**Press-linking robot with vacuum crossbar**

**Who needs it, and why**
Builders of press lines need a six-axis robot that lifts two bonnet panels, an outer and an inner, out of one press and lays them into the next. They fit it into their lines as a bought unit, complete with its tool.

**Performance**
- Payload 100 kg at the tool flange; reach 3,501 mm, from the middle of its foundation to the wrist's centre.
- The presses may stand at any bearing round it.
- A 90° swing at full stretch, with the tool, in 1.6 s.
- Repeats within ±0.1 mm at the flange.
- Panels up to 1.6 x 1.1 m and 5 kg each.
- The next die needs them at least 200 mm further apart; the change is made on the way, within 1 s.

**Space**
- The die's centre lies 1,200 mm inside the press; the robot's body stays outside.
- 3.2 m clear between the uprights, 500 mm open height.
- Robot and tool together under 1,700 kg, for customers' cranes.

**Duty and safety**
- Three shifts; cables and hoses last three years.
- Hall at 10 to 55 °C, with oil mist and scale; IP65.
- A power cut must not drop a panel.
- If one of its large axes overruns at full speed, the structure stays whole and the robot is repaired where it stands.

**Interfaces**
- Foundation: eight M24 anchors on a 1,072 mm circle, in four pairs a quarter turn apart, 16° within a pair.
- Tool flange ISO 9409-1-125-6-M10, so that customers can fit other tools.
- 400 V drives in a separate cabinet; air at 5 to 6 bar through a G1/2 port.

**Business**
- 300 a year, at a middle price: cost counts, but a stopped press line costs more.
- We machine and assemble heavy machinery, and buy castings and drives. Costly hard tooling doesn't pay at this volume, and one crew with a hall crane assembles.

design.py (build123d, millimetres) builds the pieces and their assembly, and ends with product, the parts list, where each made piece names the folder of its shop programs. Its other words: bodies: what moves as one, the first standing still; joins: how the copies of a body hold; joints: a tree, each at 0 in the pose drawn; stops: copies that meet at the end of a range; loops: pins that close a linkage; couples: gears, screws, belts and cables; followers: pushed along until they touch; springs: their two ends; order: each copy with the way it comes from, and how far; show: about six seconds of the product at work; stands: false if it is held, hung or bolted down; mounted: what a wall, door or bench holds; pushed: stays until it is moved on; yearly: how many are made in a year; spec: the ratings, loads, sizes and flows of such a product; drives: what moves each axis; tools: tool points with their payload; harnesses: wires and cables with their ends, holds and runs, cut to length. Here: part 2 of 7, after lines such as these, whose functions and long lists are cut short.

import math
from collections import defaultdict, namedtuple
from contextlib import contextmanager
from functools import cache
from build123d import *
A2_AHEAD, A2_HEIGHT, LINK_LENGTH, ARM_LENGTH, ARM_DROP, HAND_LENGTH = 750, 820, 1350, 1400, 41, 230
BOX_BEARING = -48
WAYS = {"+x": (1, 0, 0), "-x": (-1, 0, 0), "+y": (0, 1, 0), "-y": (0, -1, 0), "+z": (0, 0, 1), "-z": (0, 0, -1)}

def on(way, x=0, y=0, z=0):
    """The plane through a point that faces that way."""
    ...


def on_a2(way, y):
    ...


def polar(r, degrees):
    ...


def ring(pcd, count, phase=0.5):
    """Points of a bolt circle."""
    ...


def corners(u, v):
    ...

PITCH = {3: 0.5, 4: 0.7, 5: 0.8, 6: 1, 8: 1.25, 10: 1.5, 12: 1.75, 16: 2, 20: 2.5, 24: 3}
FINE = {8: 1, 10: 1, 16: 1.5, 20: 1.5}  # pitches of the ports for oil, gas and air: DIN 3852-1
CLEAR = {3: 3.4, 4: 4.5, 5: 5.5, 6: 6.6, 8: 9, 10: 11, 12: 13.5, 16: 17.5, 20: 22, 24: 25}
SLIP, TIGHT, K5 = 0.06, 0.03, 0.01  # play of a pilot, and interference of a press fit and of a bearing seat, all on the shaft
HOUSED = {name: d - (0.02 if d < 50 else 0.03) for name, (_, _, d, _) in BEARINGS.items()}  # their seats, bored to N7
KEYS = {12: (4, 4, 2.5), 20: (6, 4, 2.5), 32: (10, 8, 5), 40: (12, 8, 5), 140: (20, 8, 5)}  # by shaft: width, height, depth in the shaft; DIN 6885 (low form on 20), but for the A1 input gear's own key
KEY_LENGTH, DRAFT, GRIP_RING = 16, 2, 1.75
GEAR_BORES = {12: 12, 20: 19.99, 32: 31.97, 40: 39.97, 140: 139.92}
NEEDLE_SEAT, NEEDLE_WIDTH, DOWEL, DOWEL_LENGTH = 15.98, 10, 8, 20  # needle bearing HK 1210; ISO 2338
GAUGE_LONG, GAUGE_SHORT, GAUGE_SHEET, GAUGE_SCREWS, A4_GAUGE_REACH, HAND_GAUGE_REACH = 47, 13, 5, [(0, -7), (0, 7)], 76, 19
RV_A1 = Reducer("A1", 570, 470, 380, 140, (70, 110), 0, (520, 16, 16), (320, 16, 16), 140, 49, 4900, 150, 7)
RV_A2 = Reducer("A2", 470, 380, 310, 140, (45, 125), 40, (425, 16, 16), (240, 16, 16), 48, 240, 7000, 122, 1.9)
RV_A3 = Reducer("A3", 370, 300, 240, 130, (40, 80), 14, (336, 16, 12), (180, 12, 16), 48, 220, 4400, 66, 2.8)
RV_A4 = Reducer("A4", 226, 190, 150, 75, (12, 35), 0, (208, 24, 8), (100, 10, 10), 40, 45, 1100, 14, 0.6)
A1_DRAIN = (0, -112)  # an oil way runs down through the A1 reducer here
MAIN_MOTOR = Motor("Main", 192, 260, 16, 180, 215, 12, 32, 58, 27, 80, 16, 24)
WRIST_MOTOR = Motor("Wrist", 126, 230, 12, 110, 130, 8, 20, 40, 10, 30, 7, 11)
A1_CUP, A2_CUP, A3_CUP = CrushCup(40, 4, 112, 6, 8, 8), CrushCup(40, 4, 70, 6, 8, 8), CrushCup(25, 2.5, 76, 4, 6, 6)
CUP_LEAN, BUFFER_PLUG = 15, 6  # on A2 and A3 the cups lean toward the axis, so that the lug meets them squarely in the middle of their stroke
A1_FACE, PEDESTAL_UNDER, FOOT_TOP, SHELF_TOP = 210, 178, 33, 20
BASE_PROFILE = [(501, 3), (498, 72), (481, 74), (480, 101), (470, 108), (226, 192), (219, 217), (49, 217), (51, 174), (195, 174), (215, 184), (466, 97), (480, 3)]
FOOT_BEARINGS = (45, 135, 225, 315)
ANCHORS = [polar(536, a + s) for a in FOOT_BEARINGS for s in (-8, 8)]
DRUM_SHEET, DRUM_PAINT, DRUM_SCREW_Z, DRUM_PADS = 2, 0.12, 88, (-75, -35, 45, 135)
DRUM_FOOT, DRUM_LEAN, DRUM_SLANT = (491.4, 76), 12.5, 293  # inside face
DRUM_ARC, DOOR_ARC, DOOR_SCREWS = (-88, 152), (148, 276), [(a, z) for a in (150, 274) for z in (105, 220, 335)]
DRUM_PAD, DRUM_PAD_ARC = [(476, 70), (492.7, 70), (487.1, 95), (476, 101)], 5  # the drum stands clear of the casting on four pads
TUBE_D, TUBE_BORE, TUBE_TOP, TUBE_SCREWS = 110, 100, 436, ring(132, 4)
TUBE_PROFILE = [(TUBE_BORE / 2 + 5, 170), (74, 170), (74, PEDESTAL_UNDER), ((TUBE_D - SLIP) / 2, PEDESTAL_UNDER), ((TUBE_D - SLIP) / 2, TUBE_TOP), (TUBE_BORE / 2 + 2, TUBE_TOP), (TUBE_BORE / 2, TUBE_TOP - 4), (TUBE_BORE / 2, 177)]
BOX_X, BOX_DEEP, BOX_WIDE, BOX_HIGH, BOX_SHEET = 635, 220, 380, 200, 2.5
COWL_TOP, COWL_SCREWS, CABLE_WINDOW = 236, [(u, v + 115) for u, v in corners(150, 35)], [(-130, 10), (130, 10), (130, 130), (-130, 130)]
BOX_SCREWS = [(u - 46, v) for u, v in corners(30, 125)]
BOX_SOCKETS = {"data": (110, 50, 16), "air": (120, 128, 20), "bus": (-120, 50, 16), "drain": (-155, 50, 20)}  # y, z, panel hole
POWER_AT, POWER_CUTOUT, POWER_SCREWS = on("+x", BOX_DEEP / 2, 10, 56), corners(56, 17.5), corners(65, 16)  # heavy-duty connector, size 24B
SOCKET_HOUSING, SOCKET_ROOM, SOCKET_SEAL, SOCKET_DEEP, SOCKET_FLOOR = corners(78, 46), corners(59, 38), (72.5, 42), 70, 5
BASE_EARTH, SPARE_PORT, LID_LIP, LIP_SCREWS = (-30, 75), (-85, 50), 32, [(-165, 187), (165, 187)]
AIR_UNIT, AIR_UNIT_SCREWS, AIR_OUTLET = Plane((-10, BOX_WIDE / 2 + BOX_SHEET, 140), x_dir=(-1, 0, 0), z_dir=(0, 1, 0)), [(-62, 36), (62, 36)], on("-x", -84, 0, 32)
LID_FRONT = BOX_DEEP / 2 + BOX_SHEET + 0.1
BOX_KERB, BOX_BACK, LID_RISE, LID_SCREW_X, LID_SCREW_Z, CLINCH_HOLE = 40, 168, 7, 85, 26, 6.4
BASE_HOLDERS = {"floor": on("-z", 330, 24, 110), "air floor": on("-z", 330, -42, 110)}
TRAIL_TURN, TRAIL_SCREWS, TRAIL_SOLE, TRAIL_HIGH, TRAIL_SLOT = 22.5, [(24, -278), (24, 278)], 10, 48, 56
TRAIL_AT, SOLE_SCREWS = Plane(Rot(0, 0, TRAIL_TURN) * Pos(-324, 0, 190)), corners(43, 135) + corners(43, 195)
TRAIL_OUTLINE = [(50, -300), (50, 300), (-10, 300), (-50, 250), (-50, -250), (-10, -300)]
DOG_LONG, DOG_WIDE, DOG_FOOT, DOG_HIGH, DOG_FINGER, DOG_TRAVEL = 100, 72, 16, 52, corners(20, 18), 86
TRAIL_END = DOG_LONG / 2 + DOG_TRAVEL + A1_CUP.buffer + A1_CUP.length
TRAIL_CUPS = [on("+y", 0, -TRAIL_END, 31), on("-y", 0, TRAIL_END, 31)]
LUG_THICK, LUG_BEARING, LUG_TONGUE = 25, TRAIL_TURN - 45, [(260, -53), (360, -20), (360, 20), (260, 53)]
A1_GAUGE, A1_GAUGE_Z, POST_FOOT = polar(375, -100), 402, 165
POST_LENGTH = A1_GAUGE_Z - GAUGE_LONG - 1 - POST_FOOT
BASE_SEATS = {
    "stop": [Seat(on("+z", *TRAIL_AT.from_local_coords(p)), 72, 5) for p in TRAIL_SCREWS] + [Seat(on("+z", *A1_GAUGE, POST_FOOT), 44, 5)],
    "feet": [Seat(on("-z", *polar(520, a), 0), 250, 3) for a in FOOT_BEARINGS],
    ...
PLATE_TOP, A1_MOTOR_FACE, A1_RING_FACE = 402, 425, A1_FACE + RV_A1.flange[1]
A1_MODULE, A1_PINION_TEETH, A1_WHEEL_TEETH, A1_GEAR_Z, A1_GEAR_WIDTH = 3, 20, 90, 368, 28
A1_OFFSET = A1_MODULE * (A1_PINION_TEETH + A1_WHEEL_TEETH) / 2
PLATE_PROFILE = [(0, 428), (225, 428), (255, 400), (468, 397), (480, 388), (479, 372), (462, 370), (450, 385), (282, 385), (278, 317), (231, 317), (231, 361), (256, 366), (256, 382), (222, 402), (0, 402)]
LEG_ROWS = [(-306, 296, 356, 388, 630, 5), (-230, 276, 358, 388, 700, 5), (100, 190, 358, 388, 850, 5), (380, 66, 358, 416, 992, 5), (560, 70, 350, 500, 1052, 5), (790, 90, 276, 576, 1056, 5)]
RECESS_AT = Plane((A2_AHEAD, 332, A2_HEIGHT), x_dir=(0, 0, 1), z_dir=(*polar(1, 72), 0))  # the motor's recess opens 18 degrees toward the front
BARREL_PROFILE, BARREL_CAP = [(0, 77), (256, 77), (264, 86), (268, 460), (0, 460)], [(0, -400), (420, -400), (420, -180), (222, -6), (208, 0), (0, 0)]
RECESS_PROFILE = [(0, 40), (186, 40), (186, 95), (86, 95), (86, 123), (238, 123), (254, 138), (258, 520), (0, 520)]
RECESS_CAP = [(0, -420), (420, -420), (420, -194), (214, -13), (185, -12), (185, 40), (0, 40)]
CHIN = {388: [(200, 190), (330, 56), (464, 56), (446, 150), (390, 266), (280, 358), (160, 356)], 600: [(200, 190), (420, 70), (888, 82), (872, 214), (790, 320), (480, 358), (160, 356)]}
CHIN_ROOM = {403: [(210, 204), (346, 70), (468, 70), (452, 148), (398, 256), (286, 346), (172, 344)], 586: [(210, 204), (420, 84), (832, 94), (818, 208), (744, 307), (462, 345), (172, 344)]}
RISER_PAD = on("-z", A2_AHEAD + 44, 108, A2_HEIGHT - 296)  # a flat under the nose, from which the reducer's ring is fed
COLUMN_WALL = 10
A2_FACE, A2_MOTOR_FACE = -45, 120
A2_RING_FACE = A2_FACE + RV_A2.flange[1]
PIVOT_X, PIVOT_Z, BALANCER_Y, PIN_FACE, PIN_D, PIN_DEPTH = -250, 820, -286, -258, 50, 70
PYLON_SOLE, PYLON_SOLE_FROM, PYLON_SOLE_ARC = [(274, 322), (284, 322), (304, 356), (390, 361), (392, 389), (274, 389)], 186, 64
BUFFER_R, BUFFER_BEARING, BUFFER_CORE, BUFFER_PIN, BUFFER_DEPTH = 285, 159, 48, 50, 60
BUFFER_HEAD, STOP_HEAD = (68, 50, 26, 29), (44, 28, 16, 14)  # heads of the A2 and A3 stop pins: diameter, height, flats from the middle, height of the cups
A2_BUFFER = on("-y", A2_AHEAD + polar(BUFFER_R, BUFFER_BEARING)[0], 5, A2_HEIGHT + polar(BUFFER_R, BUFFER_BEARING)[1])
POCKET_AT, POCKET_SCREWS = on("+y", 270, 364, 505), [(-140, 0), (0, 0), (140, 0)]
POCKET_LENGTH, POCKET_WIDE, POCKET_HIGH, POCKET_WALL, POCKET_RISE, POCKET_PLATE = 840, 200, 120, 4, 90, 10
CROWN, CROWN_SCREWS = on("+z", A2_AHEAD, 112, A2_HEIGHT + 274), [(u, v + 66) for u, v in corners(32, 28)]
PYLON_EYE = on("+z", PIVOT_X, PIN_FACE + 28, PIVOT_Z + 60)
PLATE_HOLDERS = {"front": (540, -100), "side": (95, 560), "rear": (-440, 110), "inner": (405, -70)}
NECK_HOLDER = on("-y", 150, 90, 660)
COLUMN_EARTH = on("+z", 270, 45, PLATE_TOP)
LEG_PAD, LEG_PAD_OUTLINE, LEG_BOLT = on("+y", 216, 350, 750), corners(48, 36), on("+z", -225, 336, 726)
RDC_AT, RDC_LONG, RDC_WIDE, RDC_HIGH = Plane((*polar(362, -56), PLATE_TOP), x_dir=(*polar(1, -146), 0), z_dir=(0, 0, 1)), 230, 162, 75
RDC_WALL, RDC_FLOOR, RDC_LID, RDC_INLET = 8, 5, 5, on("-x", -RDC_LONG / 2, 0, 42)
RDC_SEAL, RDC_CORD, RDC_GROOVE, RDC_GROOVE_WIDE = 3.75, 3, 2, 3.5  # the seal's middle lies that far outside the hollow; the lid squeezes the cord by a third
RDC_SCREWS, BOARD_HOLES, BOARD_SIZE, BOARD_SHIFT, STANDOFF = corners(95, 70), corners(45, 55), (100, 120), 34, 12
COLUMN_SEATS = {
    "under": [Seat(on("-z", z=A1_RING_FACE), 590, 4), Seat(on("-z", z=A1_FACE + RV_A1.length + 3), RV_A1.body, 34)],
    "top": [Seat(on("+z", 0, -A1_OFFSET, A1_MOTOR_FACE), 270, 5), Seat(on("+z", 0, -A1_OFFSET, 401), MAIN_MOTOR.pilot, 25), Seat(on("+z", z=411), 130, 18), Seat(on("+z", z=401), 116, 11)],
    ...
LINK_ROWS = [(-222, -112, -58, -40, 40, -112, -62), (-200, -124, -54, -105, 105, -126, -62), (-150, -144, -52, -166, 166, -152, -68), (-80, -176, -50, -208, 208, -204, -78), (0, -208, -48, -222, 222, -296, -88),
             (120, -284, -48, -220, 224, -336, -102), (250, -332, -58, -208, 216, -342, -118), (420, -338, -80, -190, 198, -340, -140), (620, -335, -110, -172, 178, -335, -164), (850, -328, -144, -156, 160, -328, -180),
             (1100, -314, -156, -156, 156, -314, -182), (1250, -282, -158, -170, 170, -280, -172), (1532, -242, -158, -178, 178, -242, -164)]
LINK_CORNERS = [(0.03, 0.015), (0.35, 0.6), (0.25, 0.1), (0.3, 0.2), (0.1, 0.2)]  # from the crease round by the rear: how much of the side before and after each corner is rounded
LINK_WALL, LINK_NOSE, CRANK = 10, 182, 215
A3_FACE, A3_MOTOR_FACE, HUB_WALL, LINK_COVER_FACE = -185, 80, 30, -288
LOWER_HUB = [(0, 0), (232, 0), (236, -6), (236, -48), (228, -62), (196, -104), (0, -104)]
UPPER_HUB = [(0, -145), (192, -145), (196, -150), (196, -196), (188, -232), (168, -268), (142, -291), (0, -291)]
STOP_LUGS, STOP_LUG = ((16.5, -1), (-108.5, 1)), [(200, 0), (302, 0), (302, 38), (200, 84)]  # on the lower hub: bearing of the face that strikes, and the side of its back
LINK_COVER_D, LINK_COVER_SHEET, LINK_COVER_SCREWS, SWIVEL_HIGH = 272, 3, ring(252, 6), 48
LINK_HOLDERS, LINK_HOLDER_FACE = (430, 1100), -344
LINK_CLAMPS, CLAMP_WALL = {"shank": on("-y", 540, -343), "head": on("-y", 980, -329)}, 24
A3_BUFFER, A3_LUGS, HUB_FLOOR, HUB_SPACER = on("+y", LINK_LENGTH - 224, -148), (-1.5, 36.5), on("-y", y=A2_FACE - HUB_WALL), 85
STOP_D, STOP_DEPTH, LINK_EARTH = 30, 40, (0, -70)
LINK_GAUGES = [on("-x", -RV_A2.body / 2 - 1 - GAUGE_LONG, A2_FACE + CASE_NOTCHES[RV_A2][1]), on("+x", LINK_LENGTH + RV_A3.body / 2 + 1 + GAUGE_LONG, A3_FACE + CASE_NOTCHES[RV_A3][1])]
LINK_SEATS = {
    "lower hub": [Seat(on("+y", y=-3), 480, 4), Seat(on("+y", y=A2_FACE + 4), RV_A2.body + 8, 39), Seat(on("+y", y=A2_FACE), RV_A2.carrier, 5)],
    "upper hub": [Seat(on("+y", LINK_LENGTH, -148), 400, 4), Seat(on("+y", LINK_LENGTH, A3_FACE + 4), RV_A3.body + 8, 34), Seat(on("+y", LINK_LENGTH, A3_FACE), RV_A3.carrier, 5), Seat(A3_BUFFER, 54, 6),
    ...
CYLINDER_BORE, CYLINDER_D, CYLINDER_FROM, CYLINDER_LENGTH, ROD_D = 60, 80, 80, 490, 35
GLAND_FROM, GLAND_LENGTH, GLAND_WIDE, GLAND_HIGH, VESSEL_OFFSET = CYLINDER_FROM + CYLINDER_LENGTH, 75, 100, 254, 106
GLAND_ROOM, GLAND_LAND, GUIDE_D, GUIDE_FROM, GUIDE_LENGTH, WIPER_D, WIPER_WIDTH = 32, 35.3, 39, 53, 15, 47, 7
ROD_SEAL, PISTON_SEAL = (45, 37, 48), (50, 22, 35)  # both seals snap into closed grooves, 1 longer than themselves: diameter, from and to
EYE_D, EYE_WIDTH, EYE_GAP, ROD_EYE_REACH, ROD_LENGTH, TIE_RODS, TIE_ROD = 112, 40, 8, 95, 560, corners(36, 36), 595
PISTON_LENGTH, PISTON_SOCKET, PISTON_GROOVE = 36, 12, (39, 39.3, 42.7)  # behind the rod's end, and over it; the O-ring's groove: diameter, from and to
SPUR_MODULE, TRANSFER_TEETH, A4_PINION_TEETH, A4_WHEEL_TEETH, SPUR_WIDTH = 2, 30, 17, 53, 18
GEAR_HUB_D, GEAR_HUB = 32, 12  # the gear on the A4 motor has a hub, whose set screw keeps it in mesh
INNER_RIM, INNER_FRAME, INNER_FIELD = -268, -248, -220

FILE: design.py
# Pressed steps: outline (x, y, corner radius), foot and top.
INNER_STEPS = [([(690, 175, 45), (680, 290, 90), (775, 420, 120), (748, 790, 120), (684, 868, 60), (700, 985, 50), (590, 1092, 45), (110, 1112, 900), (-590, 1166, 60), (-690, 880, 300), (-700, 240, 70), (-120, 225, 900), (330, 180, 900)], INNER_RIM, INNER_FRAME),
               ([(668, 598, 45), (648, 770, 150), (440, 920, 420), (20, 990, 900), (-420, 920, 420), (-620, 770, 150), (-630, 590, 50), (-380, 530, 90), (-230, 330, 110), (240, 330, 110), (400, 545, 90)], INNER_FRAME, INNER_FIELD),
               ([(496, 372, 54), (668, 366, 48), (668, 492, 48), (500, 486, 54)], INNER_FRAME, -208),
               ([(672, 585, 20), (734, 590, 20), (730, 700, 20), (668, 695, 20)], INNER_FRAME, -230),
               *(([(x + u, y + v, 40) for u, v in corners(64, 64)], INNER_RIM, INNER_FRAME) for x, y in ((550, 1060), (-480, 1130)))]  # lands under the outer cups
# Curved ribs and windows: three points of the middle line, and the width.
INNER_RIB, INNER_RIBS = 8, [((590, 890), (120, 1017), (-430, 985), 26), ((630, 935), (300, 1056), (-130, 1092), 24), ((420, 235), (-60, 285), (-600, 290), 34), ((-650, 330), (-668, 600), (-630, 900), 26)]
INNER_WINDOWS = [((250, 972), (-60, 992), (-380, 962), 24), ((330, 1014), (-30, 1056), (-390, 1030), 36), ((-170, 1116), (-280, 1104), (-390, 1078), 18),
                 ((430, 752), (375, 795), (300, 828), 58), ((-410, 752), (-355, 795), (-280, 828), 58)]
INNER_HOLES = {44: [(x + 55 * (k % 2), y) for k, y in enumerate(range(440, 900, 74)) for x in range(-260, 200, 110) if (x, k) != (70, 3)] + [(440, 640), (-420, 640)],
               68: [(115, 662)], 26: [(470, 215), (380, 1072), (450, 1058)],
               14: [(735, 200), (760, 260), (745, 320), (762, 830), (735, 900), (660, 960), (600, 225)] + [(x, 204) for x in range(-560, 0, 110)]}


# ================================================================ features
CUT = Mode.SUBTRACT
ROUND_END = (1, 0.99, 0.97, 0.93, 0.87, 0.8, 0.7, 0.6, 0.5, 0.4, 0.3, 0.2)  # heights of the sections that close a loft
FROM_FACE = (Align.CENTER, Align.CENTER, Align.MIN)


def sketch(points, radius=0):
    """A polygon with rounded corners."""
    with BuildSketch() as outline:
        with BuildLine():
            Polyline(*points, close=True)
        make_face()
        if radius:
            fillet(outline.vertices(), radius)
    return outline.sketch


def prism(face, at, length, mode=Mode.ADD):
    extrude(at * face, amount=length, dir=at.z_dir, mode=mode)


def broken(profile, size=0.5):
    """A turned profile with a chamfer at each square outside corner."""
    turn = sum(a[0] * b[1] - b[0] * a[1] for a, b in zip(profile, profile[1:] + profile[:1]))
    out = []
    for a, b, c in zip(profile[-1:] + profile[:-1], profile, profile[1:] + profile[:1]):
        u, v = Vector(*a) - Vector(*b), Vector(*c) - Vector(*b)
        if b[0] and v.cross(u).Z * turn > 0 and abs(u.normalized().dot(v.normalized())) < 0.1 and min(u.length, v.length) > 2.5 * size:
            out += [tuple(Vector(*b) + w.normalized() * size)[:2] for w in (u, v)]
        else:
            out.append(b)
    return out


def spun(profile):
    """The solid of a profile of (radius, z) about z."""
    with BuildPart() as solid:
        revolve(Plane.XZ * sketch(profile), Axis.Z)
    return solid.part


def turned(profile, at=Plane.XY, mode=Mode.ADD, points=((0, 0),)):
    solid = spun(profile)
    add([at.location * Pos(u, v) * solid for u, v in points], mode=mode)


def rod(d, start, end, at=Plane.XY, mode=Mode.ADD, points=((0, 0),), bore=0):
    turned([(bore / 2, start), (d / 2, start), (d / 2, end), (bore / 2, end)], at, mode, points)


def block(xs, ys, zs, mode=Mode.ADD, radius=0):
    prism(sketch([(xs[0], ys[0]), (xs[1], ys[0]), (xs[1], ys[1]), (xs[0], ys[1])], radius), Plane.XY.offset(zs[0]), zs[1] - zs[0], mode)


def boss(at, d, deep, points=((0, 0),), stock=3):
    """A cast boss with draft and machining stock above the plane."""
    turned([(0, -deep), (d / 2 + 0.06 * deep, -deep), (d / 2, stock), (0, stock + d / 60)], at, points=points)


def drill(at, points, d, depth):
    rod(d, -depth, 0, at, CUT, points)


def tapped(at, points, size, depth, through=0, pitch=None):
    """Threads to that depth, in holes drilled three pitches deeper, or right through a wall."""
    r = round(size - (pitch or PITCH[size]) + 0.04, 1) / 2
    deep = through or depth + 3 * PITCH[size]
    turned([(0, 0), (size / 2, 0), (size / 2, -depth), (r, -depth), (r, -deep), (0, -deep - 0.36 * r)], at, CUT, points)


def port(at, size, depth, through, face=0):
    """A fine thread for a plug or fitting; face: the height of a spot face for its sealing ring."""
    if face:
        rod(size + 8, 0, face, at, CUT)
    tapped(at, [(0, 0)], size, depth, through, FINE[size])


def sunk(at, points, size, sink, depth):
    """Counterbored screw holes."""
    head = {5: 10.5, 6: 11, 8: 15, 10: 18, 12: 21, 16: 26, 20: 33}[size] / 2
    turned([(0, 0), (head, 0), (head, -sink), (CLEAR[size] / 2, -sink), (CLEAR[size] / 2, -depth), (0, -depth)], at, CUT, points)


def notch(at):
    """The conical mastering notch that a gauge pin drops into."""
    turned([(0, 1), (3.5, 1), (3.5, -0.8), (0, -2.9)], at, CUT)


def gauge_port(at):
    """For a long gauge cartridge, whose pin passes through the wall."""
    tapped(at, [(0, 0)], 8, 9, GAUGE_LONG)


def dowel_holes(at, points):
    drill(at, points, DOWEL, DOWEL_LENGTH / 2 + 1)


def machine(seats):
    for seat in (s for group in seats.values() for s in group):
        rod(seat.d, 0, seat.high, seat.at, CUT, bore=seat.boss)


def key_top(shaft):
    """From the axis to the floor of a hub's keyway."""
    _, high, sunk_by = KEYS[shaft]
    return shaft / 2 - sunk_by + high + 0.2


def keyway(shaft, start, end):
    block((0, key_top(shaft)), (-KEYS[shaft][0] / 2, KEYS[shaft][0] / 2), (start, end), CUT)


def key_plane(shaft, z):
    return Plane((shaft / 2 - KEYS[shaft][2], 0, z), x_dir=(0, 0, 1), z_dir=(1, 0, 0))


def key(shaft, z, mode, length=KEY_LENGTH):
    """A parallel key on the +x side of a shaft along z, or its seat."""
    with BuildSketch() as slot:
        SlotOverall(length, KEYS[shaft][0])
    prism(slot.sketch, key_plane(shaft, z), KEYS[shaft][1], mode)


def flank(module, teeth, backlash):
    """Radius and half angle of an involute tooth, from root to tip."""
    pitch, involute = module * teeth / 2, lambda a: math.tan(a) - a
    base, root = pitch * math.cos(math.radians(20)), pitch - 1.25 * module
    half = lambda r: (math.pi * module / 2 - backlash) / (2 * pitch) + involute(math.radians(20)) - involute(math.acos(min(base / r, 1)))
    return [(r, half(r)) for r in (root + 2.25 * module * k / 5 for k in range(6))]


def gear_outline(module, teeth):
    side = flank(module, teeth, 0.06 * module)
    step = 360 / teeth
    up, down = ([polar(r, s * math.degrees(a)) for r, a in side] for s in (-1, 1))
    with BuildLine() as tooth:
        Spline(*up)
        ThreePointArc(up[-1], polar(side[-1][0], 0), down[-1])
        Spline(*down[::-1])
        ThreePointArc(down[0], polar(side[0][0], step / 2), polar(side[0][0], step - math.degrees(side[0][1])))
    return Face(Wire([Rot(0, 0, k * step) * edge for k in range(teeth) for edge in tooth.edges()]))


def belt_outline(x0, r0, x1, r1):
    """Two circles on the x axis and the tangents between them."""
    a = math.degrees(math.acos((r0 - r1) / (x1 - x0)))
    (u0, v0), (u1, v1) = polar(r0, a), polar(r1, a)
    with BuildSketch() as outline:
        with BuildLine():
            ThreePointArc((x0 + u0, v0), (x0 - r0, 0), (x0 + u0, -v0))
            Line((x0 + u0, -v0), (x1 + u1, -v1))
            ThreePointArc((x1 + u1, -v1), (x1 + r1, 0), (x1 + u1, v1))
            Line((x1 + u1, v1), (x0 + u0, v0))
        make_face()
    return outline.sketch


def wrapped(circles):
    """The outline round circles (x, y, r), listed anticlockwise."""
    pairs = list(zip(circles, circles[1:] + circles[:1]))
    outward = [math.degrees(math.atan2(b[1] - a[1], b[0] - a[0]) - math.acos((a[2] - b[2]) / math.dist(a[:2], b[:2]))) for a, b in pairs]
    with BuildSketch() as outline:
        with BuildLine():
            for k, pair in enumerate(pairs):
                CenterArc(pair[0][:2], pair[0][2], outward[k - 1], (outward[k] - outward[k - 1]) % 360)
                Line(*(Vector(x, y) + polar(r, outward[k]) for x, y, r in pair))
        make_face()
    return outline.sketch


def flange(way, out, span, high, sheet):
    """A wall bent up from a floor on z = 0, with an inner radius of 1.5 sheets; its outside lies at out."""
    r, n = 2.5 * sheet, Vector(WAYS[way])
    with BuildSketch() as profile:
        with BuildLine():
            RadiusArc((out - r, 0), (out, r), -r)
            Polyline((out, r), (out, high), (out - sheet, high), (out - sheet, r))
            RadiusArc((out - sheet, r), (out - r, sheet), r - sheet)
            Line((out - r, sheet), (out - r, 0))
        make_face()
    along = Vector(abs(n.Y), abs(n.X), 0)
    extrude(Plane(along * span[0], x_dir=n, z_dir=n.cross(Vector(0, 0, 1))) * profile.sketch, amount=span[1] - span[0], dir=along)


def tray(long, wide, sheet, walls):
    """A sheet floor with walls of these heights; the corners stay open."""
    x, y = (size / 2 - 2.5 * sheet for size in (long, wide))
    block((-x, x), (-y, y), (0, sheet))
    for way, high in walls.items():
        flange(way, *((long / 2, (-y, y)) if way[1] == "x" else (wide / 2, (-x, x))), high, sheet)


def section(x, y0, y1, z0, z1, n, mid):
    """A rounded outline across x. n: 2 is an ellipse, 5 nearly square. Both halves lean in from the height mid by the draft."""
    pull, edges = (2 ** (-1 / n) - 0.5) / 0.375, []
    for y, z in ((y1, z1), (y0, z1), (y0, z0), (y1, z0)):
        side, crown = Vector(x, y, mid), Vector(x, (y0 + y1) / 2, z)
        corner = Vector(x, y - math.copysign(math.tan(math.radians(DRAFT)) * (z - mid), y - crown.Y), z)
        edges.append(Edge.make_bezier(side, side + (corner - side) * pull, crown + (corner - crown) * pull, crown))
    return Wire(edges)


def even(rows, count):
    """Rows at even steps, on curves that pass through the given ones and never overshoot them."""
    steps = [math.hypot(b[0] - a[0], max(abs(v - u) for u, v in zip(a[1:5], b[1:5]))) for a, b in zip(rows, rows[1:])]
    rates = [[(v - u) / h for u, v in zip(a, b)] for a, b, h in zip(rows, rows[1:], steps)]
    slopes = [rates[0], *([2 * p * q / (p + q) if p * q > 0 else 0 for p, q in zip(a, b)] for a, b in zip(rates, rates[1:])), rates[-1]]
    out = []
    for i in range(count):
        s, k = i * sum(steps) / (count - 1), 0
        while k < len(steps) - 1 and s > steps[k]:
            s, k = s - steps[k], k + 1
        t, h = s / steps[k], steps[k]
        out.append([(1 + 2 * t) * (1 - t) ** 2 * a + t * (1 - t) ** 2 * h * p + t * t * (3 - 2 * t) * b + t * t * (t - 1) * h * q for a, b, p, q in zip(rows[k], rows[k + 1], slopes[k], slopes[k + 1])])
    return out


def lofted(rows, wall=0, nose=0, parted_on_y=False):
    """A smooth solid along x, or the room inside its wall. Rows: x, y from and to, z from and to, fullness. nose: the radius of a round far end."""
    rows = [(x, y0 + wall, y1 - wall, z0 + wall, z1 - wall, n) for x, y0, y1, z0, z1, n in rows]
    if nose:
        x, y0, y1, z0, z1, n = rows.pop()
        rows += [(x - nose * (1 - math.sqrt(1 - f * f)), y0, y1, z0 * f, z1 * f, n) for f in ROUND_END]
    at = Plane((0, 0, 0), x_dir=(1, 0, 0), z_dir=(0, 1, 0)) if parted_on_y else Plane.XY
    rows = [(x, -z1, -z0, y0, y1, n, 0) if parted_on_y else (x, y0, y1, z0, z1, n, (z0 + z1) / 2) for x, y0, y1, z0, z1, n in rows]
    return Solid.make_loft([at * section(*r) for r in even(rows, 32 if nose else 14)])


# ================================================================ base
@cache
def base_skin():
    with BuildPart() as skin:
        turned(BASE_PROFILE)
        for a in FOOT_BEARINGS:
            pad = sketch([(470, -104), (570, -98), (570, 98), (470, 104)], 16)
            extrude(Plane.XY.offset(3) * Rot(0, 0, a) * pad, amount=FOOT_TOP - 5, taper=3)
            extrude(Plane.XY.offset(3) * Rot(0, 0, a) * pad, amount=-6, taper=3)
        extrude(Plane.XY.offset(3) * sketch([(456, -152), (645, -152), (645, 152), (456, 152)], 16), amount=13, taper=3)
        boss(on("+z", BOX_X, 0, SHELF_TOP), 30, 6, [*BOX_SCREWS, BASE_EARTH])
        boss(on("+z", z=FOOT_TOP), 44, 4, ANCHORS)
        for at in BASE_HOLDERS.values():
            boss(at, 38, 42)
        boss(TRAIL_AT, 56, 72, TRAIL_SCREWS)
        x, y = TRAIL_SCREWS[1]
        prism(sketch([(-y, -3), (y, -3), (y, -66), (120, -38), (-120, -38), (-y, -66)]), Plane(TRAIL_AT.location * on("+x", x - 7).location), 14)  # a wall ties both bosses to the cone
        boss(on("+z", *A1_GAUGE, POST_FOOT), 30, 31)
        for a in DRUM_PADS:
            revolve(Plane.XZ.rotated((0, 0, a - DRUM_PAD_ARC / 2)) * sketch(DRUM_PAD), Axis.Z, DRUM_PAD_ARC)
        for a in FOOT_BEARINGS:  # ribs
            loft([Plane.XY.offset(z) * Rot(0, 0, a) * sketch([(r0, -w), (r1, -w), (r1, w), (r0, w)]) for z, r0, r1, w in ((12, 450, 490, 5), (98, 320, 474, 7.5), (188, 190, 218, 10))], ruled=True)
    return skin.part


def base_room():
    """The cable window behind the connector box."""
    with BuildPart() as room:
        prism(sketch([(-95, 24), (95, 24), (95, 66), (-95, 66)], 12), on("+x", 425), 120)
    return room.part


def drum_r(z):
    return DRUM_FOOT[0] - (z - DRUM_FOOT[1]) * math.tan(math.radians(DRUM_LEAN))


def on_drum(a, z, sheets):
    """The plane that faces out of the drum's cone at that bearing and height, so many sheets outside its inner face."""
    out, up = polar(1, DRUM_LEAN)
    return Plane((*polar(drum_r(z), a), z), x_dir=(*polar(1, a + 90), 0), z_dir=(*polar(out, a), up)).offset(sheets * DRUM_SHEET)


def drum_screws():
    return [on_drum(a, DRUM_SCREW_Z, 1) for a in DRUM_PADS]


def make_base_frame():
    with BuildPart() as part:
        add(base_skin())
        add(base_room(), mode=CUT)
        machine(BASE_SEATS)
        drill(on("+z", z=A1_FACE), ring(*RV_A1.bolts[:2]), CLEAR[16], 40)
        tapped(on("-z", z=PEDESTAL_UNDER), TUBE_SCREWS, 6, 14)
        port(on("-z", *A1_DRAIN, PEDESTAL_UNDER), 16, 14, 34)
        tapped(TRAIL_AT, TRAIL_SCREWS, 20, 32)
        tapped(on("+z", z=POST_FOOT), [A1_GAUGE], 10, 19)
        drill(on("+z", z=FOOT_TOP), ANCHORS, CLEAR[24], 40)
        drill(on("+z", BOX_X, 0, SHELF_TOP), [*BOX_SCREWS, BASE_EARTH], 8, 20)
        for at in BASE_HOLDERS.values():
            tapped(at, [(0, 0)], 10, 19)
        for at in drum_screws():
            tapped(at, [(0, 0)], 6, 13.5)
    return part.part


def drum_shell(arc, layer):
    """A rolled sheet between two bearings."""
    with BuildSketch() as wall:
        with Locations(Pos(*DRUM_FOOT) * Rot(0, 0, DRUM_LEAN) * Pos(layer * DRUM_SHEET, 0)):
            Rectangle(DRUM_SHEET, DRUM_SLANT, align=Align.MIN)
    revolve(Plane.XZ.rotated((0, 0, arc[0])) * wall.sketch, Axis.Z, arc[1] - arc[0])


def make_drum():
    with BuildPart() as part:
        drum_shell(DRUM_ARC, 0)
        for at in drum_screws():
            drill(at.offset(1), [(0, 0)], CLEAR[6], 6)
        for a, z in DOOR_SCREWS:
            drill(on_drum(a, z, 2), [(0, 0)], CLINCH_HOLE, 6)
    return part.part


def make_drum_door():
    with BuildPart() as part:
        drum_shell(DOOR_ARC, 1)
        for a, z in DOOR_SCREWS:
            drill(on_drum(a, z, 3), [(0, 0)], CLEAR[5], 6)
    return part.part


def make_cable_tube():
    with BuildPart() as part:
        turned(broken(TUBE_PROFILE, 1))
        drill(on("+z", z=PEDESTAL_UNDER), TUBE_SCREWS, CLEAR[6], 10)
    return part.part


def crush_cup(size):
    with BuildPart() as part:
        turned(cup_profile(size))
        drill(on("-z"), [(0, 0)], CLEAR[size.screw], size.floor)
    return part.part


def cup_profile(size):
    r = size.d / 2
    return broken([(0, 0), (r, 0), (r, size.length), (r - size.wall, size.length), (r - size.wall, size.floor), (0, size.floor)])


def make_a1_crush_cup():
    return crush_cup(A1_CUP)


def make_a2_crush_cup():
    return crush_cup(A2_CUP)


def make_a3_crush_cup():
    return crush_cup(A3_CUP)


def make_buffer(size):
    r = size.d / 2
    with BuildPart() as part:
        turned([(0, -BUFFER_PLUG), (r - size.wall + 0.2, -BUFFER_PLUG), (r - size.wall + 0.2, 0), (r, 0), (r - 1, size.buffer), (0, size.buffer)])
        fillet(part.edges().group_by(Axis.Z)[-1], size.wall)
    return part.part


def make_stop_sole():
    with BuildPart() as part:
        prism(sketch(TRAIL_OUTLINE, 12), Plane.XY, TRAIL_SOLE)
        drill(on("+z", z=TRAIL_SOLE), TRAIL_SCREWS, CLEAR[20], TRAIL_SOLE)
        drill(on("+z", z=TRAIL_SOLE), SOLE_SCREWS, CLEAR[8], TRAIL_SOLE)
    return part.part


def make_stop_housing():
    """A frame round the dog and both cups; the dog's foot runs under its lips."""
    with BuildPart() as part:
        prism(sketch(TRAIL_OUTLINE, 12), Plane.XY, TRAIL_HIGH)
        prism(sketch(corners(DOG_WIDE / 2 + 0.1, TRAIL_END - 36), 9.5), Plane.XY, DOG_FOOT + 0.2, CUT)
        prism(sketch(corners(TRAIL_SLOT / 2, TRAIL_END), 7.5), Plane.XY, TRAIL_HIGH, CUT)
        sunk(on("+z", z=TRAIL_HIGH), TRAIL_SCREWS, 20, 21, TRAIL_HIGH)
        tapped(on("-z"), SOLE_SCREWS, 8, 17)
        for at in TRAIL_CUPS:
            drill(at, [(0, 0)], CLEAR[8], TRAIL_OUTLINE[1][1] - TRAIL_END)
    return part.part


def make_stop_dog():
    with BuildPart() as part:
        prism(sketch(corners(DOG_WIDE / 2, DOG_LONG / 2), 9.5), Plane.XY, DOG_FOOT)
        prism(sketch(corners(TRAIL_SLOT / 2 - 2, DOG_LONG / 2), 4), Plane.XY, DOG_HIGH)
        prism(sketch(DOG_FINGER, 4), on("+z", z=DOG_HIGH), LUG_THICK + 1)
    return part.part


def make_stop_lug():
    """Lies under four screws of the A1 reducer's ring."""
    with BuildPart() as part:
        with BuildSketch() as outline:
            Circle(RV_A1.d / 2 - 1)
            Circle(RV_A1.body / 2 + 3, mode=CUT)
            add(sketch([(0, 0), polar(420, -40), polar(420, 40)]), mode=Mode.INTERSECT)
            add(Rot(0, 0, BOX_BEARING + TRAIL_TURN - LUG_BEARING) * sketch(LUG_TONGUE))
            fillet(outline.vertices(), 9.5)
        extrude(outline.sketch, amount=LUG_THICK)
        drill(on("+z", z=LUG_THICK), ring(*RV_A1.ring[:2]), CLEAR[16], LUG_THICK)
    return part.part


def make_notch_post():
    with BuildPart() as part:
        rod(25, 0, POST_LENGTH)
        tapped(on("-z"), [(0, 0)], 10, 19)
        notch(on("+z", z=POST_LENGTH))
    return part.part


def lid_screws(wide, z=LID_SCREW_Z):
    return [on(way, x, y, z) for way, y in (("+y", wide / 2), ("-y", -wide / 2)) for x in (-LID_SCREW_X, LID_SCREW_X)]


def make_connector_box():
    with BuildPart() as part:
        tray(BOX_DEEP, BOX_WIDE, BOX_SHEET, {"+x": BOX_HIGH, "-x": BOX_BACK, "+y": BOX_KERB, "-y": BOX_KERB})
        prism(sketch([(u, v + 103) for u, v in corners(BOX_WIDE / 2 - 0.2, 95)], 2), on("+x", BOX_DEEP / 2 - BOX_SHEET), BOX_SHEET)  # closes the front corners
        drill(on("+z", z=BOX_SHEET), [BASE_EARTH], 30, BOX_SHEET)
        drill(on("+x", BOX_DEEP / 2), LIP_SCREWS, CLINCH_HOLE, BOX_SHEET)
        drill(on("+x", BOX_DEEP / 2), [SPARE_PORT], 20.4, BOX_SHEET)
        prism(sketch(CABLE_WINDOW, 15), on("+x", -BOX_DEEP / 2), BOX_SHEET, CUT)
        drill(on("+x", BOX_SHEET - BOX_DEEP / 2), COWL_SCREWS, CLEAR[5], BOX_SHEET)
        drill(on("+z", z=BOX_SHEET), BOX_SCREWS, CLEAR[8], BOX_SHEET)
        prism(sketch(POWER_CUTOUT, 2), POWER_AT.offset(-BOX_SHEET), BOX_SHEET, CUT)
        drill(POWER_AT, POWER_SCREWS, CLEAR[4], BOX_SHEET)
        for y, z, d in BOX_SOCKETS.values():
            drill(on("+x", BOX_DEEP / 2), [(y, z)], d + 0.4, BOX_SHEET)
        for at in lid_screws(BOX_WIDE):
            drill(at, [(0, 0)], CLINCH_HOLE, BOX_SHEET)
    return part.part


def make_cable_cowl():
    """Covers the cables between the connector box and the drum; x runs up from the middle of its back."""
    high, back = COWL_TOP - SHELF_TOP, BOX_X - BOX_DEEP / 2
    top_r = drum_r(COWL_TOP) + 6
    reach = [back - math.sqrt(r ** 2 - (BOX_WIDE / 2 - BOX_SHEET) ** 2) for r in (BASE_PROFILE[0][0] + 3, top_r)]
    with BuildPart() as part:
        tray(high, BOX_WIDE, BOX_SHEET, dict.fromkeys(("+x", "+y", "-y"), 170))
        rod(2 * top_r, -BOX_SHEET, 0, on("+x", high / 2, 0, back), CUT)
        for y in (BOX_WIDE / 2, BOX_SHEET - BOX_WIDE / 2):
            prism(sketch([(-high / 2, reach[0]), (70 - high / 2, reach[0]), (high / 2, reach[1]), (high / 2, 180), (-high / 2, 180)]), on("-y", y=y), BOX_SHEET, CUT)
        prism(sketch([(v - high / 2 - 30 * (v < 20), u) for u, v in CABLE_WINDOW], 15), Plane.XY, BOX_SHEET, CUT)
        drill(on("+z", z=BOX_SHEET), [(v - high / 2, u) for u, v in COWL_SCREWS], CLINCH_HOLE, BOX_SHEET)
    return part.part


def make_connector_lid():
    """Lies on its back: the skirts go over the box's sides and the lip over its front. The box only guards what is sealed itself, and drains at its corners."""
    x, y = LID_FRONT, BOX_WIDE / 2 + BOX_SHEET
    long, wide = (-BOX_DEEP / 2, x - 2.5 * BOX_SHEET), (2.5 * BOX_SHEET - y, y - 2.5 * BOX_SHEET)
    with BuildPart() as part:
        block(long, wide, (0, BOX_SHEET))
        flange("+x", x, wide, LID_LIP, BOX_SHEET)
        for way, inside in (("+y", y - BOX_SHEET), ("-y", -y)):
            flange(way, y, long, BOX_HIGH - 5, BOX_SHEET)
            block((long[1], x), (inside, inside + BOX_SHEET), (9, BOX_HIGH - 5))
        for at in lid_screws(BOX_WIDE + 2 * BOX_SHEET, BOX_HIGH + LID_RISE - LID_SCREW_Z):
            drill(at, [(0, 0)], CLEAR[5], BOX_SHEET)
        drill(on("+x", x), [(u, BOX_HIGH + LID_RISE - v) for u, v in LIP_SCREWS], CLEAR[5], BOX_SHEET)
        drill(on("-y", y=-y), [(p.X, BOX_HIGH + LID_RISE - p.Z) for p in map(AIR_UNIT.from_local_coords, AIR_UNIT_SCREWS)], CLINCH_HOLE, BOX_SHEET)
    return part.part


def make_air_unit():
    """Shut-off valve and filter regulator on their wall plate; y is up."""
    with BuildPart() as part:
        block((-72, 72), (-28, 46), (0, 4), radius=4)
        rod(20, -84, 92, on("+x", z=32))
        for x, wide in ((-34, 60), (34, 52)):
            block((x - wide / 2, x + wide / 2), (-26, 26), (4, 60), radius=5)
            turned([(0, 26), (20, 26), (20, 32), (16, 32), (15, 56), (0, 58)], on("+y", x, 0, 32))
        turned([(0, 26), (23, 26), (22, 78), (14, 90), (5, 90), (5, 100), (0, 100)], on("-y", -34, 0, 32))
        turned([(0, 60), (21, 60), (21, 74), (18, 74), (18, 71), (0, 71)], points=[(-34, 0)])
        rod(16, 26, 60, on("-y", 34, 0, 32))
        drill(on("+z", z=4), AIR_UNIT_SCREWS, CLEAR[5], 4)
    return part.part


def socket_seal(out=0):
    """The middle line of the housing's seal, or that far outside it."""
    return sketch(corners(SOCKET_SEAL[0] + out, SOCKET_SEAL[1] + out), 10 + out)


def make_socket_housing():
    with BuildPart() as part:
        prism(sketch(SOCKET_HOUSING, 10), Plane.XY, SOCKET_DEEP)
        prism(sketch(SOCKET_ROOM, 14), on("+z", z=SOCKET_FLOOR), SOCKET_DEEP, CUT)
        prism(socket_seal(RDC_GROOVE_WIDE / 2) - socket_seal(-RDC_GROOVE_WIDE / 2), on("+z", z=SOCKET_DEEP - RDC_GROOVE), RDC_GROOVE, CUT)
        rod(63.5, 0, SOCKET_FLOOR, mode=CUT)
        tapped(on("+z", z=SOCKET_DEEP), POWER_SCREWS, 4, 11)
    return part.part

# ================================================================ column
COLUMN_PLUGS = [on("+z", -160, 40, 428), *(on("+y", A2_AHEAD, 123, A2_HEIGHT + z) for z in (166, -166))]  # A1's filler, and A2's filler and drain


def faceted(levels):
    """A solid between polygons at two heights."""
    return Solid.make_loft([Wire.make_polygon([(x, y, z) for x, y in points]) for z, points in levels.items()], ruled=True)


def capped(barrel, cap):
    with BuildPart() as solid:
        turned(barrel, on_a2("+y", 0))
        turned(cap, RECESS_AT, Mode.INTERSECT)
    return solid.part


@cache
def column_skin():
    with BuildPart() as skin:
        turned(PLATE_PROFILE)
        add(lofted(LEG_ROWS))
        add(capped(BARREL_PROFILE, BARREL_CAP))
        add(faceted(CHIN))
        prism(sketch([(-60, 0), (10, 0), (104, 88), (-60, 34)]), on("-y", *RISER_PAD.origin).offset(-28), 56)
        block((A2_AHEAD - 50, A2_AHEAD + 50), (92, 230), (A2_HEIGHT + 250, A2_HEIGHT + 274), radius=14)
        rod(266, 390, A1_MOTOR_FACE + 3, on("+z", 0, -A1_OFFSET))
        turned([(0, 370), *PLATE_PROFILE[-3:]], mode=CUT)
        prism(sketch([(PIVOT_X - 120, 390), (PIVOT_X + 120, 390), (PIVOT_X + 56, PIVOT_Z), (PIVOT_X - 56, PIVOT_Z)]), on("-y", y=-172), 42)  # balancer pylon
        prism(sketch([(-180, 390), (-72, 390), (-72, 420), (-180, 740)]), on("+x", PIVOT_X - 26), 30)  # its gusset and its sole lead the pull into the bearing ring
        revolve(Plane.XZ.rotated((0, 0, PYLON_SOLE_FROM)) * sketch(PYLON_SOLE), Axis.Z, PYLON_SOLE_ARC)
        rod(116, -88, 3, on("-y", PIVOT_X, PIN_FACE, PIVOT_Z))
        boss(A2_BUFFER, 84, 85)
        gusset = Plane(A2_BUFFER.location * Rot(0, 0, BUFFER_BEARING) * on("+x", -30).location)
        prism(sketch([(-28, -4), (28, -4), (110, -90), (110, -110), (-110, -110), (-110, -90)]), gusset, 18)  # leads the stop's blow into the barrel
        rod(BUFFER_CORE, -90, -55, A2_BUFFER, CUT)
        boss(POCKET_AT, 42, 42, POCKET_SCREWS)
        boss(NECK_HOLDER, 38, 112)
        boss(COLUMN_EARTH, 26, 8)
        boss(LEG_BOLT, 32, 70)
        prism(sketch(LEG_PAD_OUTLINE, 6), LEG_PAD.offset(-2), 11)  # for the rating plate
        boss(PYLON_EYE, 42, 12)
        boss(on("+z", *A1_GAUGE, A1_GAUGE_Z), 26, 8)
        boss(RDC_AT, 26, 8, RDC_SCREWS)
        for x, y in PLATE_HOLDERS.values():
            out = math.hypot(x, y)
            if out > 470:
                prism(Rot(0, 0, math.degrees(math.atan2(y, x))) * belt_outline(420, 50, out, 34), on("+z", z=381), 14)
            boss(on("+z", x, y, PLATE_TOP), 42, 10)
    return skin.part


@cache
def column_room():
    with BuildPart() as room:
        add(lofted([(max(x, -292), y0 + 1, y1, z0 + 4, z1 - 2, n) for x, y0, y1, z0, z1, n in LEG_ROWS], COLUMN_WALL))
        add(faceted(CHIN_ROOM))
        prism(sketch([(612, 1100), (612, 900), (560, 900), (560, 634), (606, 595), (658, 569), (710, 556), (736, 554), (736, 400), (900, 400), (900, 1100)]), on("-y", y=460), 460, CUT)
        turned([(0, 380), (276, 380), (224, 429), (0, 429)], mode=CUT)
        rod(516, 0, 123, on_a2("+y", 0), CUT)
        rod(46, -44, 0, POCKET_AT, CUT, POCKET_SCREWS)
        add(capped(RECESS_PROFILE, RECESS_CAP))
        rod(300, 200, 660, on_a2("+y", 0))  # core print
        prism(sketch([(190, 560), (420, 560), (420, 800), (190, 760)], 50), on("-y", y=200), 190)  # cable window
    return room.part


def make_column():
    with BuildPart() as part:
        add(column_skin())
        add(column_room(), mode=CUT)
        machine(COLUMN_SEATS)
        tapped(on("-z", z=A1_RING_FACE), ring(*RV_A1.ring[:2]), 16, 28)
        tapped(on("+z", 0, -A1_OFFSET, A1_MOTOR_FACE), ring(MAIN_MOTOR.pcd, 4), 12, 24)
        tapped(on_a2("-y", A2_RING_FACE), ring(*RV_A2.ring[:2]), 16, 28)
        drill(on_a2("+y", A2_MOTOR_FACE), ring(MAIN_MOTOR.pcd, 4), 12, 23)
        tapped(POCKET_AT, POCKET_SCREWS, 16, 28)
        tapped(NECK_HOLDER, [(0, 0)], 10, 19)
        tapped(COLUMN_EARTH, [(0, 0)], 8, 16)
        tapped(LEG_BOLT, [(0, 0)], 16, 14)
        drill(RDC_AT, RDC_SCREWS, 8, 30)
        drill(on("+z", z=PLATE_TOP), PLATE_HOLDERS.values(), 10, 34)
        for at in COLUMN_PLUGS:
            port(at, 16, 14, 28)
        gauge_port(on("+z", *A1_GAUGE, A1_GAUGE_Z))
        tapped(CROWN, [(0, 0)], 16, 26)
        tapped(CROWN, CROWN_SCREWS, 6, 14)
        tapped(PYLON_EYE, [(0, 0)], 16, 24)
    return part.part


def spur_gear(module, teeth, width, shaft, hub=0):
    with BuildPart() as part:
        extrude(gear_outline(module, teeth), amount=width, dir=(0, 0, 1))
        r = GEAR_BORES[shaft] / 2
        if hub:
            rod(GEAR_HUB_D, -hub, 0)
            set_screw_hole("Motor gear")
        turned([(0, -hub), (r + 0.5, -hub), (r, 0.5 - hub), (r, width - 0.5), (r + 0.5, width), (0, width)], mode=CUT)
        keyway(shaft, -hub, width)
    return part.part


A1_WHEEL, A1_PINION = (A1_MODULE, A1_WHEEL_TEETH, A1_GEAR_WIDTH, RV_A1.sun), (A1_MODULE, A1_PINION_TEETH, A1_GEAR_WIDTH + 2, MAIN_MOTOR.shaft)
A4_WHEEL, A4_PINION = (SPUR_MODULE, A4_WHEEL_TEETH, SPUR_WIDTH, RV_A4.sun), (SPUR_MODULE, A4_PINION_TEETH, SPUR_WIDTH + 2, 12)
TRANSFER_GEAR = (SPUR_MODULE, TRANSFER_TEETH, SPUR_WIDTH, WRIST_MOTOR.shaft)


def make_a1_wheel():
    return spur_gear(*A1_WHEEL)


def make_a1_pinion():
    return spur_gear(*A1_PINION)


def make_fork_pocket():
    with BuildPart() as part:
        prism(sketch(corners(POCKET_WIDE / 2, POCKET_HIGH / 2), 2 * POCKET_WALL), on("+x", -POCKET_LENGTH / 2), POCKET_LENGTH)
        prism(sketch(corners(POCKET_WIDE / 2 - POCKET_WALL, POCKET_HIGH / 2 - POCKET_WALL), POCKET_WALL), on("+x", -POCKET_LENGTH / 2), POCKET_LENGTH, CUT)
    return part.part


def make_pocket_plate():
    with BuildPart() as part:
        block((-200, 200), (-POCKET_RISE - 45, 30), (0, POCKET_PLATE), radius=12)
        drill(on("+z", z=POCKET_PLATE), POCKET_SCREWS, CLEAR[16], POCKET_PLATE)
    return part.part


def resolver_room(out=0):
    """The outline of the box's hollow, or that far outside it; the four screws stay outside the seal."""
    return sketch(corners(RDC_LONG / 2 - RDC_WALL + out, RDC_WIDE / 2 - RDC_WALL + out), 52 + out)


def make_resolver_box():
    with BuildPart() as part:
        prism(sketch(corners(RDC_LONG / 2, RDC_WIDE / 2), 10), Plane.XY, RDC_HIGH)
        prism(resolver_room(), on("+z", z=RDC_FLOOR), RDC_HIGH, CUT)
        prism(resolver_room(RDC_SEAL + RDC_GROOVE_WIDE / 2) - resolver_room(RDC_SEAL - RDC_GROOVE_WIDE / 2), on("+z", z=RDC_HIGH - RDC_GROOVE), RDC_GROOVE, CUT)
        drill(on("+z", z=RDC_HIGH), RDC_SCREWS, 9.5, RDC_HIGH)
        drill(on("+z", BOARD_SHIFT, 0, RDC_FLOOR), BOARD_HOLES, 4.2, RDC_FLOOR)
        drill(RDC_INLET, [(0, 0)], 32.5, RDC_WALL)
    return part.part


def make_resolver_lid():
    with BuildPart() as part:
        prism(sketch(corners(RDC_LONG / 2, RDC_WIDE / 2), 10), Plane.XY, RDC_LID)
        drill(on("+z", z=RDC_LID), RDC_SCREWS, CLEAR[8], RDC_LID)
    return part.part


def make_resolver_board():
    with BuildPart() as part:
        Box(*BOARD_SIZE, 1.6, align=FROM_FACE)
        drill(on("+z", z=1.6), BOARD_HOLES, 3.2, 1.6)
    return part.part


# ================================================================ link arm
def link_section(x, rear_out, crown, front, rear, front_out, crease):
    points = [Vector(x, y, z) for y, z in ((crease, front), (crown, 0.45 * rear), (crown - 0.04 * rear, rear), (rear_out, rear), (front_out, front))]
    bends = [(b + (a - b) * before, b, b + (c - b) * after) for a, b, c, (before, after) in zip(points[-1:] + points, points, points[1:] + points, LINK_CORNERS)]
    return Wire([edge for bend, ahead in zip(bends, bends[1:] + bends) for edge in (Edge.make_bezier(*bend), Edge.make_line(bend[2], ahead[0]))])


@cache
def link_skin():
    *rows, (tip, rear_out, crown, front, rear, *rest) = LINK_ROWS
    rows += [(tip - LINK_NOSE * (1 - math.sqrt(1 - f * f)), rear_out, crown, front * f, rear * f, *rest) for f in ROUND_END]
    with BuildPart() as skin:
        add(Solid.make_loft([link_section(*row) for row in even(rows, 32)]))
        turned(LOWER_HUB, on("+y"))
        turned(UPPER_HUB, on("+y", LINK_LENGTH))
        boss(on("-y", 0, PIN_FACE, CRANK), 92, 190)
        boss(A3_BUFFER, 50, 24)
        for a, side in STOP_LUGS:
            prism(Rot(0, 0, a) * sketch([(u, side * v) for u, v in STOP_LUG], 8), on("-y", y=-5), 40)
        for x in LINK_HOLDERS:
            boss(on("-y", x, LINK_HOLDER_FACE), 42, 36)
        for at in (*LINK_GAUGES, *LINK_CLAMPS.values()):
            boss(at, 24, 8)
    return skin.part


@cache
def link_room():
    rows = [[v + way * (LINK_WALL + 2 * (k in (1, 5) and row[0] < 200)) for k, (v, way) in enumerate(zip(row, (0, 1, -1, 1, -1, 1, -1)))] for row in LINK_ROWS[4:11]]
    with BuildPart() as room:
        add(Solid.make_loft([link_section(*row) for row in even(rows + [(1250, -266, -218, -148, 148, -264, -222)], 14)]))
        rod(420, -78, 0, on("+y"), CUT)
        rod(56, -52, 0, A3_BUFFER, CUT)
        for at in LINK_CLAMPS.values():
            rod(40, -CLAMP_WALL, 0, at, CUT)
        turned([(0, 78), (146, 78), (160, 66), (192, 66), (198, 74), (200, 380), (0, 380)], on("-y"))
        rod(90, -200, 4, on("-y", 0, PIN_FACE, CRANK), CUT)
        prism(sketch([(-28, 150), (28, 150), (28, CRANK + 28), (-28, CRANK + 28)], 24), on("-y", y=-80), 94)  # hollows the pin's boss
        turned([(0, 218), (118, 218), (134, 204), (174, 204), (178, 210), (172, 228), (156, 258), (112, 266), (114, 380), (0, 380)], on("-y", LINK_LENGTH))
    return room.part


def make_link_arm():
    with BuildPart() as part:
        add(link_skin())
        add(link_room(), mode=CUT)
        machine(LINK_SEATS)
        drill(on("+y", y=A2_FACE), ring(*RV_A2.bolts[:2]), CLEAR[16], HUB_WALL)
        drill(on("+y", LINK_LENGTH, A3_FACE), ring(*RV_A3.bolts[:2]), CLEAR[16], HUB_WALL)
        tapped(on("-y", LINK_LENGTH, LINK_COVER_FACE), LINK_COVER_SCREWS, 6, 14)
        tapped(on("-y", y=LINK_HOLDER_FACE), [(x, 0) for x in LINK_HOLDERS], 10, 18, 36)
        for at in LINK_GAUGES:
            gauge_port(at)
        for at in LINK_CLAMPS.values():
            drill(at, [(0, 0)], CLEAR[10], CLAMP_WALL)
        tapped(HUB_FLOOR, [LINK_EARTH], 8, 17)
        tapped(HUB_FLOOR, [(0, 0)], 10, 19)
    return part.part


def make_link_cover():
    with BuildPart() as part:
        rod(LINK_COVER_D, 0, LINK_COVER_SHEET, bore=63.5)
        drill(on("+z", z=LINK_COVER_SHEET), LINK_COVER_SCREWS, CLEAR[6], LINK_COVER_SHEET)
    return part.part


# ================================================================ counterbalance: z runs from the column's pivot toward the link's pin
# The pins have no shoulder to notch them; 55 kN bends them to 125 MPa.
PIN_TOP = EYE_GAP + EYE_WIDTH - 0.2
PIN_PROFILE = [(0, -PIN_DEPTH), (PIN_D / 2 + TIGHT, -PIN_DEPTH), (PIN_D / 2 + TIGHT, 2), ((PIN_D + K5) / 2, 6), ((PIN_D + K5) / 2, PIN_TOP), (0, PIN_TOP)]
GALLERY, BREATHER = 22, on("-y", 0, -50, CYLINDER_FROM - 9)
PIN_CAP_PROFILE = [(CLEAR[12] / 2, 0), (30, 0), (30, 2), (43, 2), (43, 8), (CLEAR[12] / 2, 8)]  # the rim keeps an eye on its pin
STOP_PIN_PROFILE, BUFFER_PIN_PROFILE = ([(0, -deep), (d / 2 + 0.025, -deep), (d / 2 + 0.025, 0), (head / 2, 0), (head / 2, high), (0, high)]
                                        for d, deep, (head, high, _, _) in ((STOP_D, STOP_DEPTH, STOP_HEAD), (BUFFER_PIN, BUFFER_DEPTH, BUFFER_HEAD)))
PISTON_PROFILE = [(11, 20), (16.5, 20), (16.5, 0), (CYLINDER_BORE / 2 - 0.05, 0), (CYLINDER_BORE / 2 - 0.05, PISTON_LENGTH + PISTON_SOCKET),
                  ((ROD_D + SLIP) / 2, PISTON_LENGTH + PISTON_SOCKET), ((ROD_D + SLIP) / 2, PISTON_LENGTH), (11, PISTON_LENGTH)]
# Rod and tube are faced, and have cones of 17 degrees that lead the seals on.
ROD_PROFILE = [(0, 0), (ROD_D / 2 - 0.9, 0), (ROD_D / 2, 3), (ROD_D / 2, ROD_LENGTH - 5), (ROD_D / 2 - 1.5, ROD_LENGTH), (0, ROD_LENGTH)]


def cylinder_profile(stock=0):
    r, lead = CYLINDER_BORE / 2, 4 + stock / 0.3
    return [(r + 1.2, 0), (CYLINDER_D / 2, 0), (CYLINDER_D / 2, CYLINDER_LENGTH), (r + 1.2, CYLINDER_LENGTH), (r - stock, CYLINDER_LENGTH - lead), (r - stock, lead)]


def make_balancer_pin():
    with BuildPart() as part:
        turned(broken(PIN_PROFILE, 1))
        tapped(on("+z", z=PIN_PROFILE[-1][1]), [(0, 0)], 12, 22)
    return part.part


def head_flats(head):
    """Where the two crush cups stand on a stop pin; x points away from the joint's axis."""
    return [Plane((*polar(head[2], a), head[3]), x_dir=(0, 0, 1), z_dir=(*polar(1, a), 0)) for a in (90 + CUP_LEAN, -90 - CUP_LEAN)]


def headed_pin(profile, head, screw):
    with BuildPart() as part:
        turned(broken(profile, 1))
        for at in head_flats(head):
            prism(sketch([(-head[3], -head[0]), (head[1], -head[0]), (head[1], head[0]), (-head[3], head[0])]), at, head[0], CUT)
            tapped(at, [(0, 0)], screw, screw + 4)
    return part.part


def make_stop_pin():
    return headed_pin(STOP_PIN_PROFILE, STOP_HEAD, A3_CUP.screw)


def make_buffer_pin():
    return headed_pin(BUFFER_PIN_PROFILE, BUFFER_HEAD, A2_CUP.screw)


def make_pin_cap():
    with BuildPart() as part:
        turned(broken(PIN_CAP_PROFILE))
    return part.part


def eye(reach, neck, sole=0):
    """A bearing eye about y with a neck along z, which may flare into a sole."""
    with BuildSketch() as outline:
        Circle(EYE_D / 2)
        Rectangle(neck, reach, align=(Align.CENTER, Align.MIN))
        if sole:
            add(sketch([(-sole / 2, reach - 8), (sole / 2, reach - 8), (sole / 2, reach), (-sole / 2, reach)]))
        fillet([v for v in outline.vertices() if 1 < v.Y < reach - 1 and abs(v.X) < neck / 2 + 1], 10)
        Circle(HOUSED["SL045010"] / 2, mode=CUT)
    prism(outline.sketch, on("-y", y=EYE_WIDTH / 2), EYE_WIDTH)


def make_cylinder_foot():
    with BuildPart() as part:
        eye(CYLINDER_FROM - 10, 70, 100)
        block((-50, 50), (-50, 50), (CYLINDER_FROM - 18, CYLINDER_FROM + 4))
        drill(on("+z", z=CYLINDER_FROM + 4), [(0, 0)], CYLINDER_D + 0.2, 4)
        drill(on("+z", z=CYLINDER_FROM + 4), TIE_RODS, 12, 22)
        port(BREATHER, 8, 10, 32)
        drill(on("+z", z=CYLINDER_FROM), [(0, -24)], 4.5, 9)
    return part.part


def make_cylinder_tube():
    with BuildPart() as part:
        turned(cylinder_profile())
    return part.part


def make_gland_block():
    """Guides the rod, and leads the oil from the rod's side of the piston to both accumulators."""
    with BuildPart() as part:
        w, h = GLAND_WIDE / 2, GLAND_HIGH / 2
        prism(sketch([(h, 24), (52, w), (-52, w), (-h, 24), (-h, -24), (-52, -w), (52, -w), (h, -24)], 6), on("+z", z=-4), GLAND_LENGTH + 4)
        turned([(0, -4), (CYLINDER_D / 2 + 0.1, -4), (CYLINDER_D / 2 + 0.1, 0), (24, 0), (24, GLAND_ROOM), (0, GLAND_ROOM)], mode=CUT)
        for d, depth in ((WIPER_D, WIPER_WIDTH), (GUIDE_D, GLAND_LENGTH - GUIDE_FROM), (GLAND_LAND, GLAND_LENGTH)):
            drill(on("+z", z=GLAND_LENGTH), [(0, 0)], d, depth)
        rod(*ROD_SEAL, mode=CUT)
        rod(72.4, 0, 1.9, mode=CUT, bore=65)  # O-ring groove
        drill(on("+z", z=GLAND_LENGTH), TIE_RODS, CLEAR[12], GLAND_LENGTH + 4)
        for way, side in (("+x", 1), ("-x", -1)):
            port(on("-z", side * VESSEL_OFFSET, 0, -4), 20, 16, 38)
            port(on(way, side * h, 0, GALLERY), 16, 13, h - 20)
    return part.part


def make_piston_rod():
    with BuildPart() as part:
        turned(ROD_PROFILE)
        tapped(on("-z"), [(0, 0)], 20, 38)
        tapped(on("+z", z=ROD_LENGTH), [(0, 0)], 20, 38)
    return part.part


def make_piston():
    with BuildPart() as part:
        turned(broken(PISTON_PROFILE, 1))
        rod(*PISTON_GROOVE, mode=CUT)
        rod(CYLINDER_BORE, *PISTON_SEAL[1:], mode=CUT, bore=PISTON_SEAL[0])
    return part.part


def make_rod_eye():
    with BuildPart() as part:
        eye(ROD_EYE_REACH, 46)
        tapped(on("+z", z=ROD_EYE_REACH), [(0, 0)], 20, 38)
    return part.part
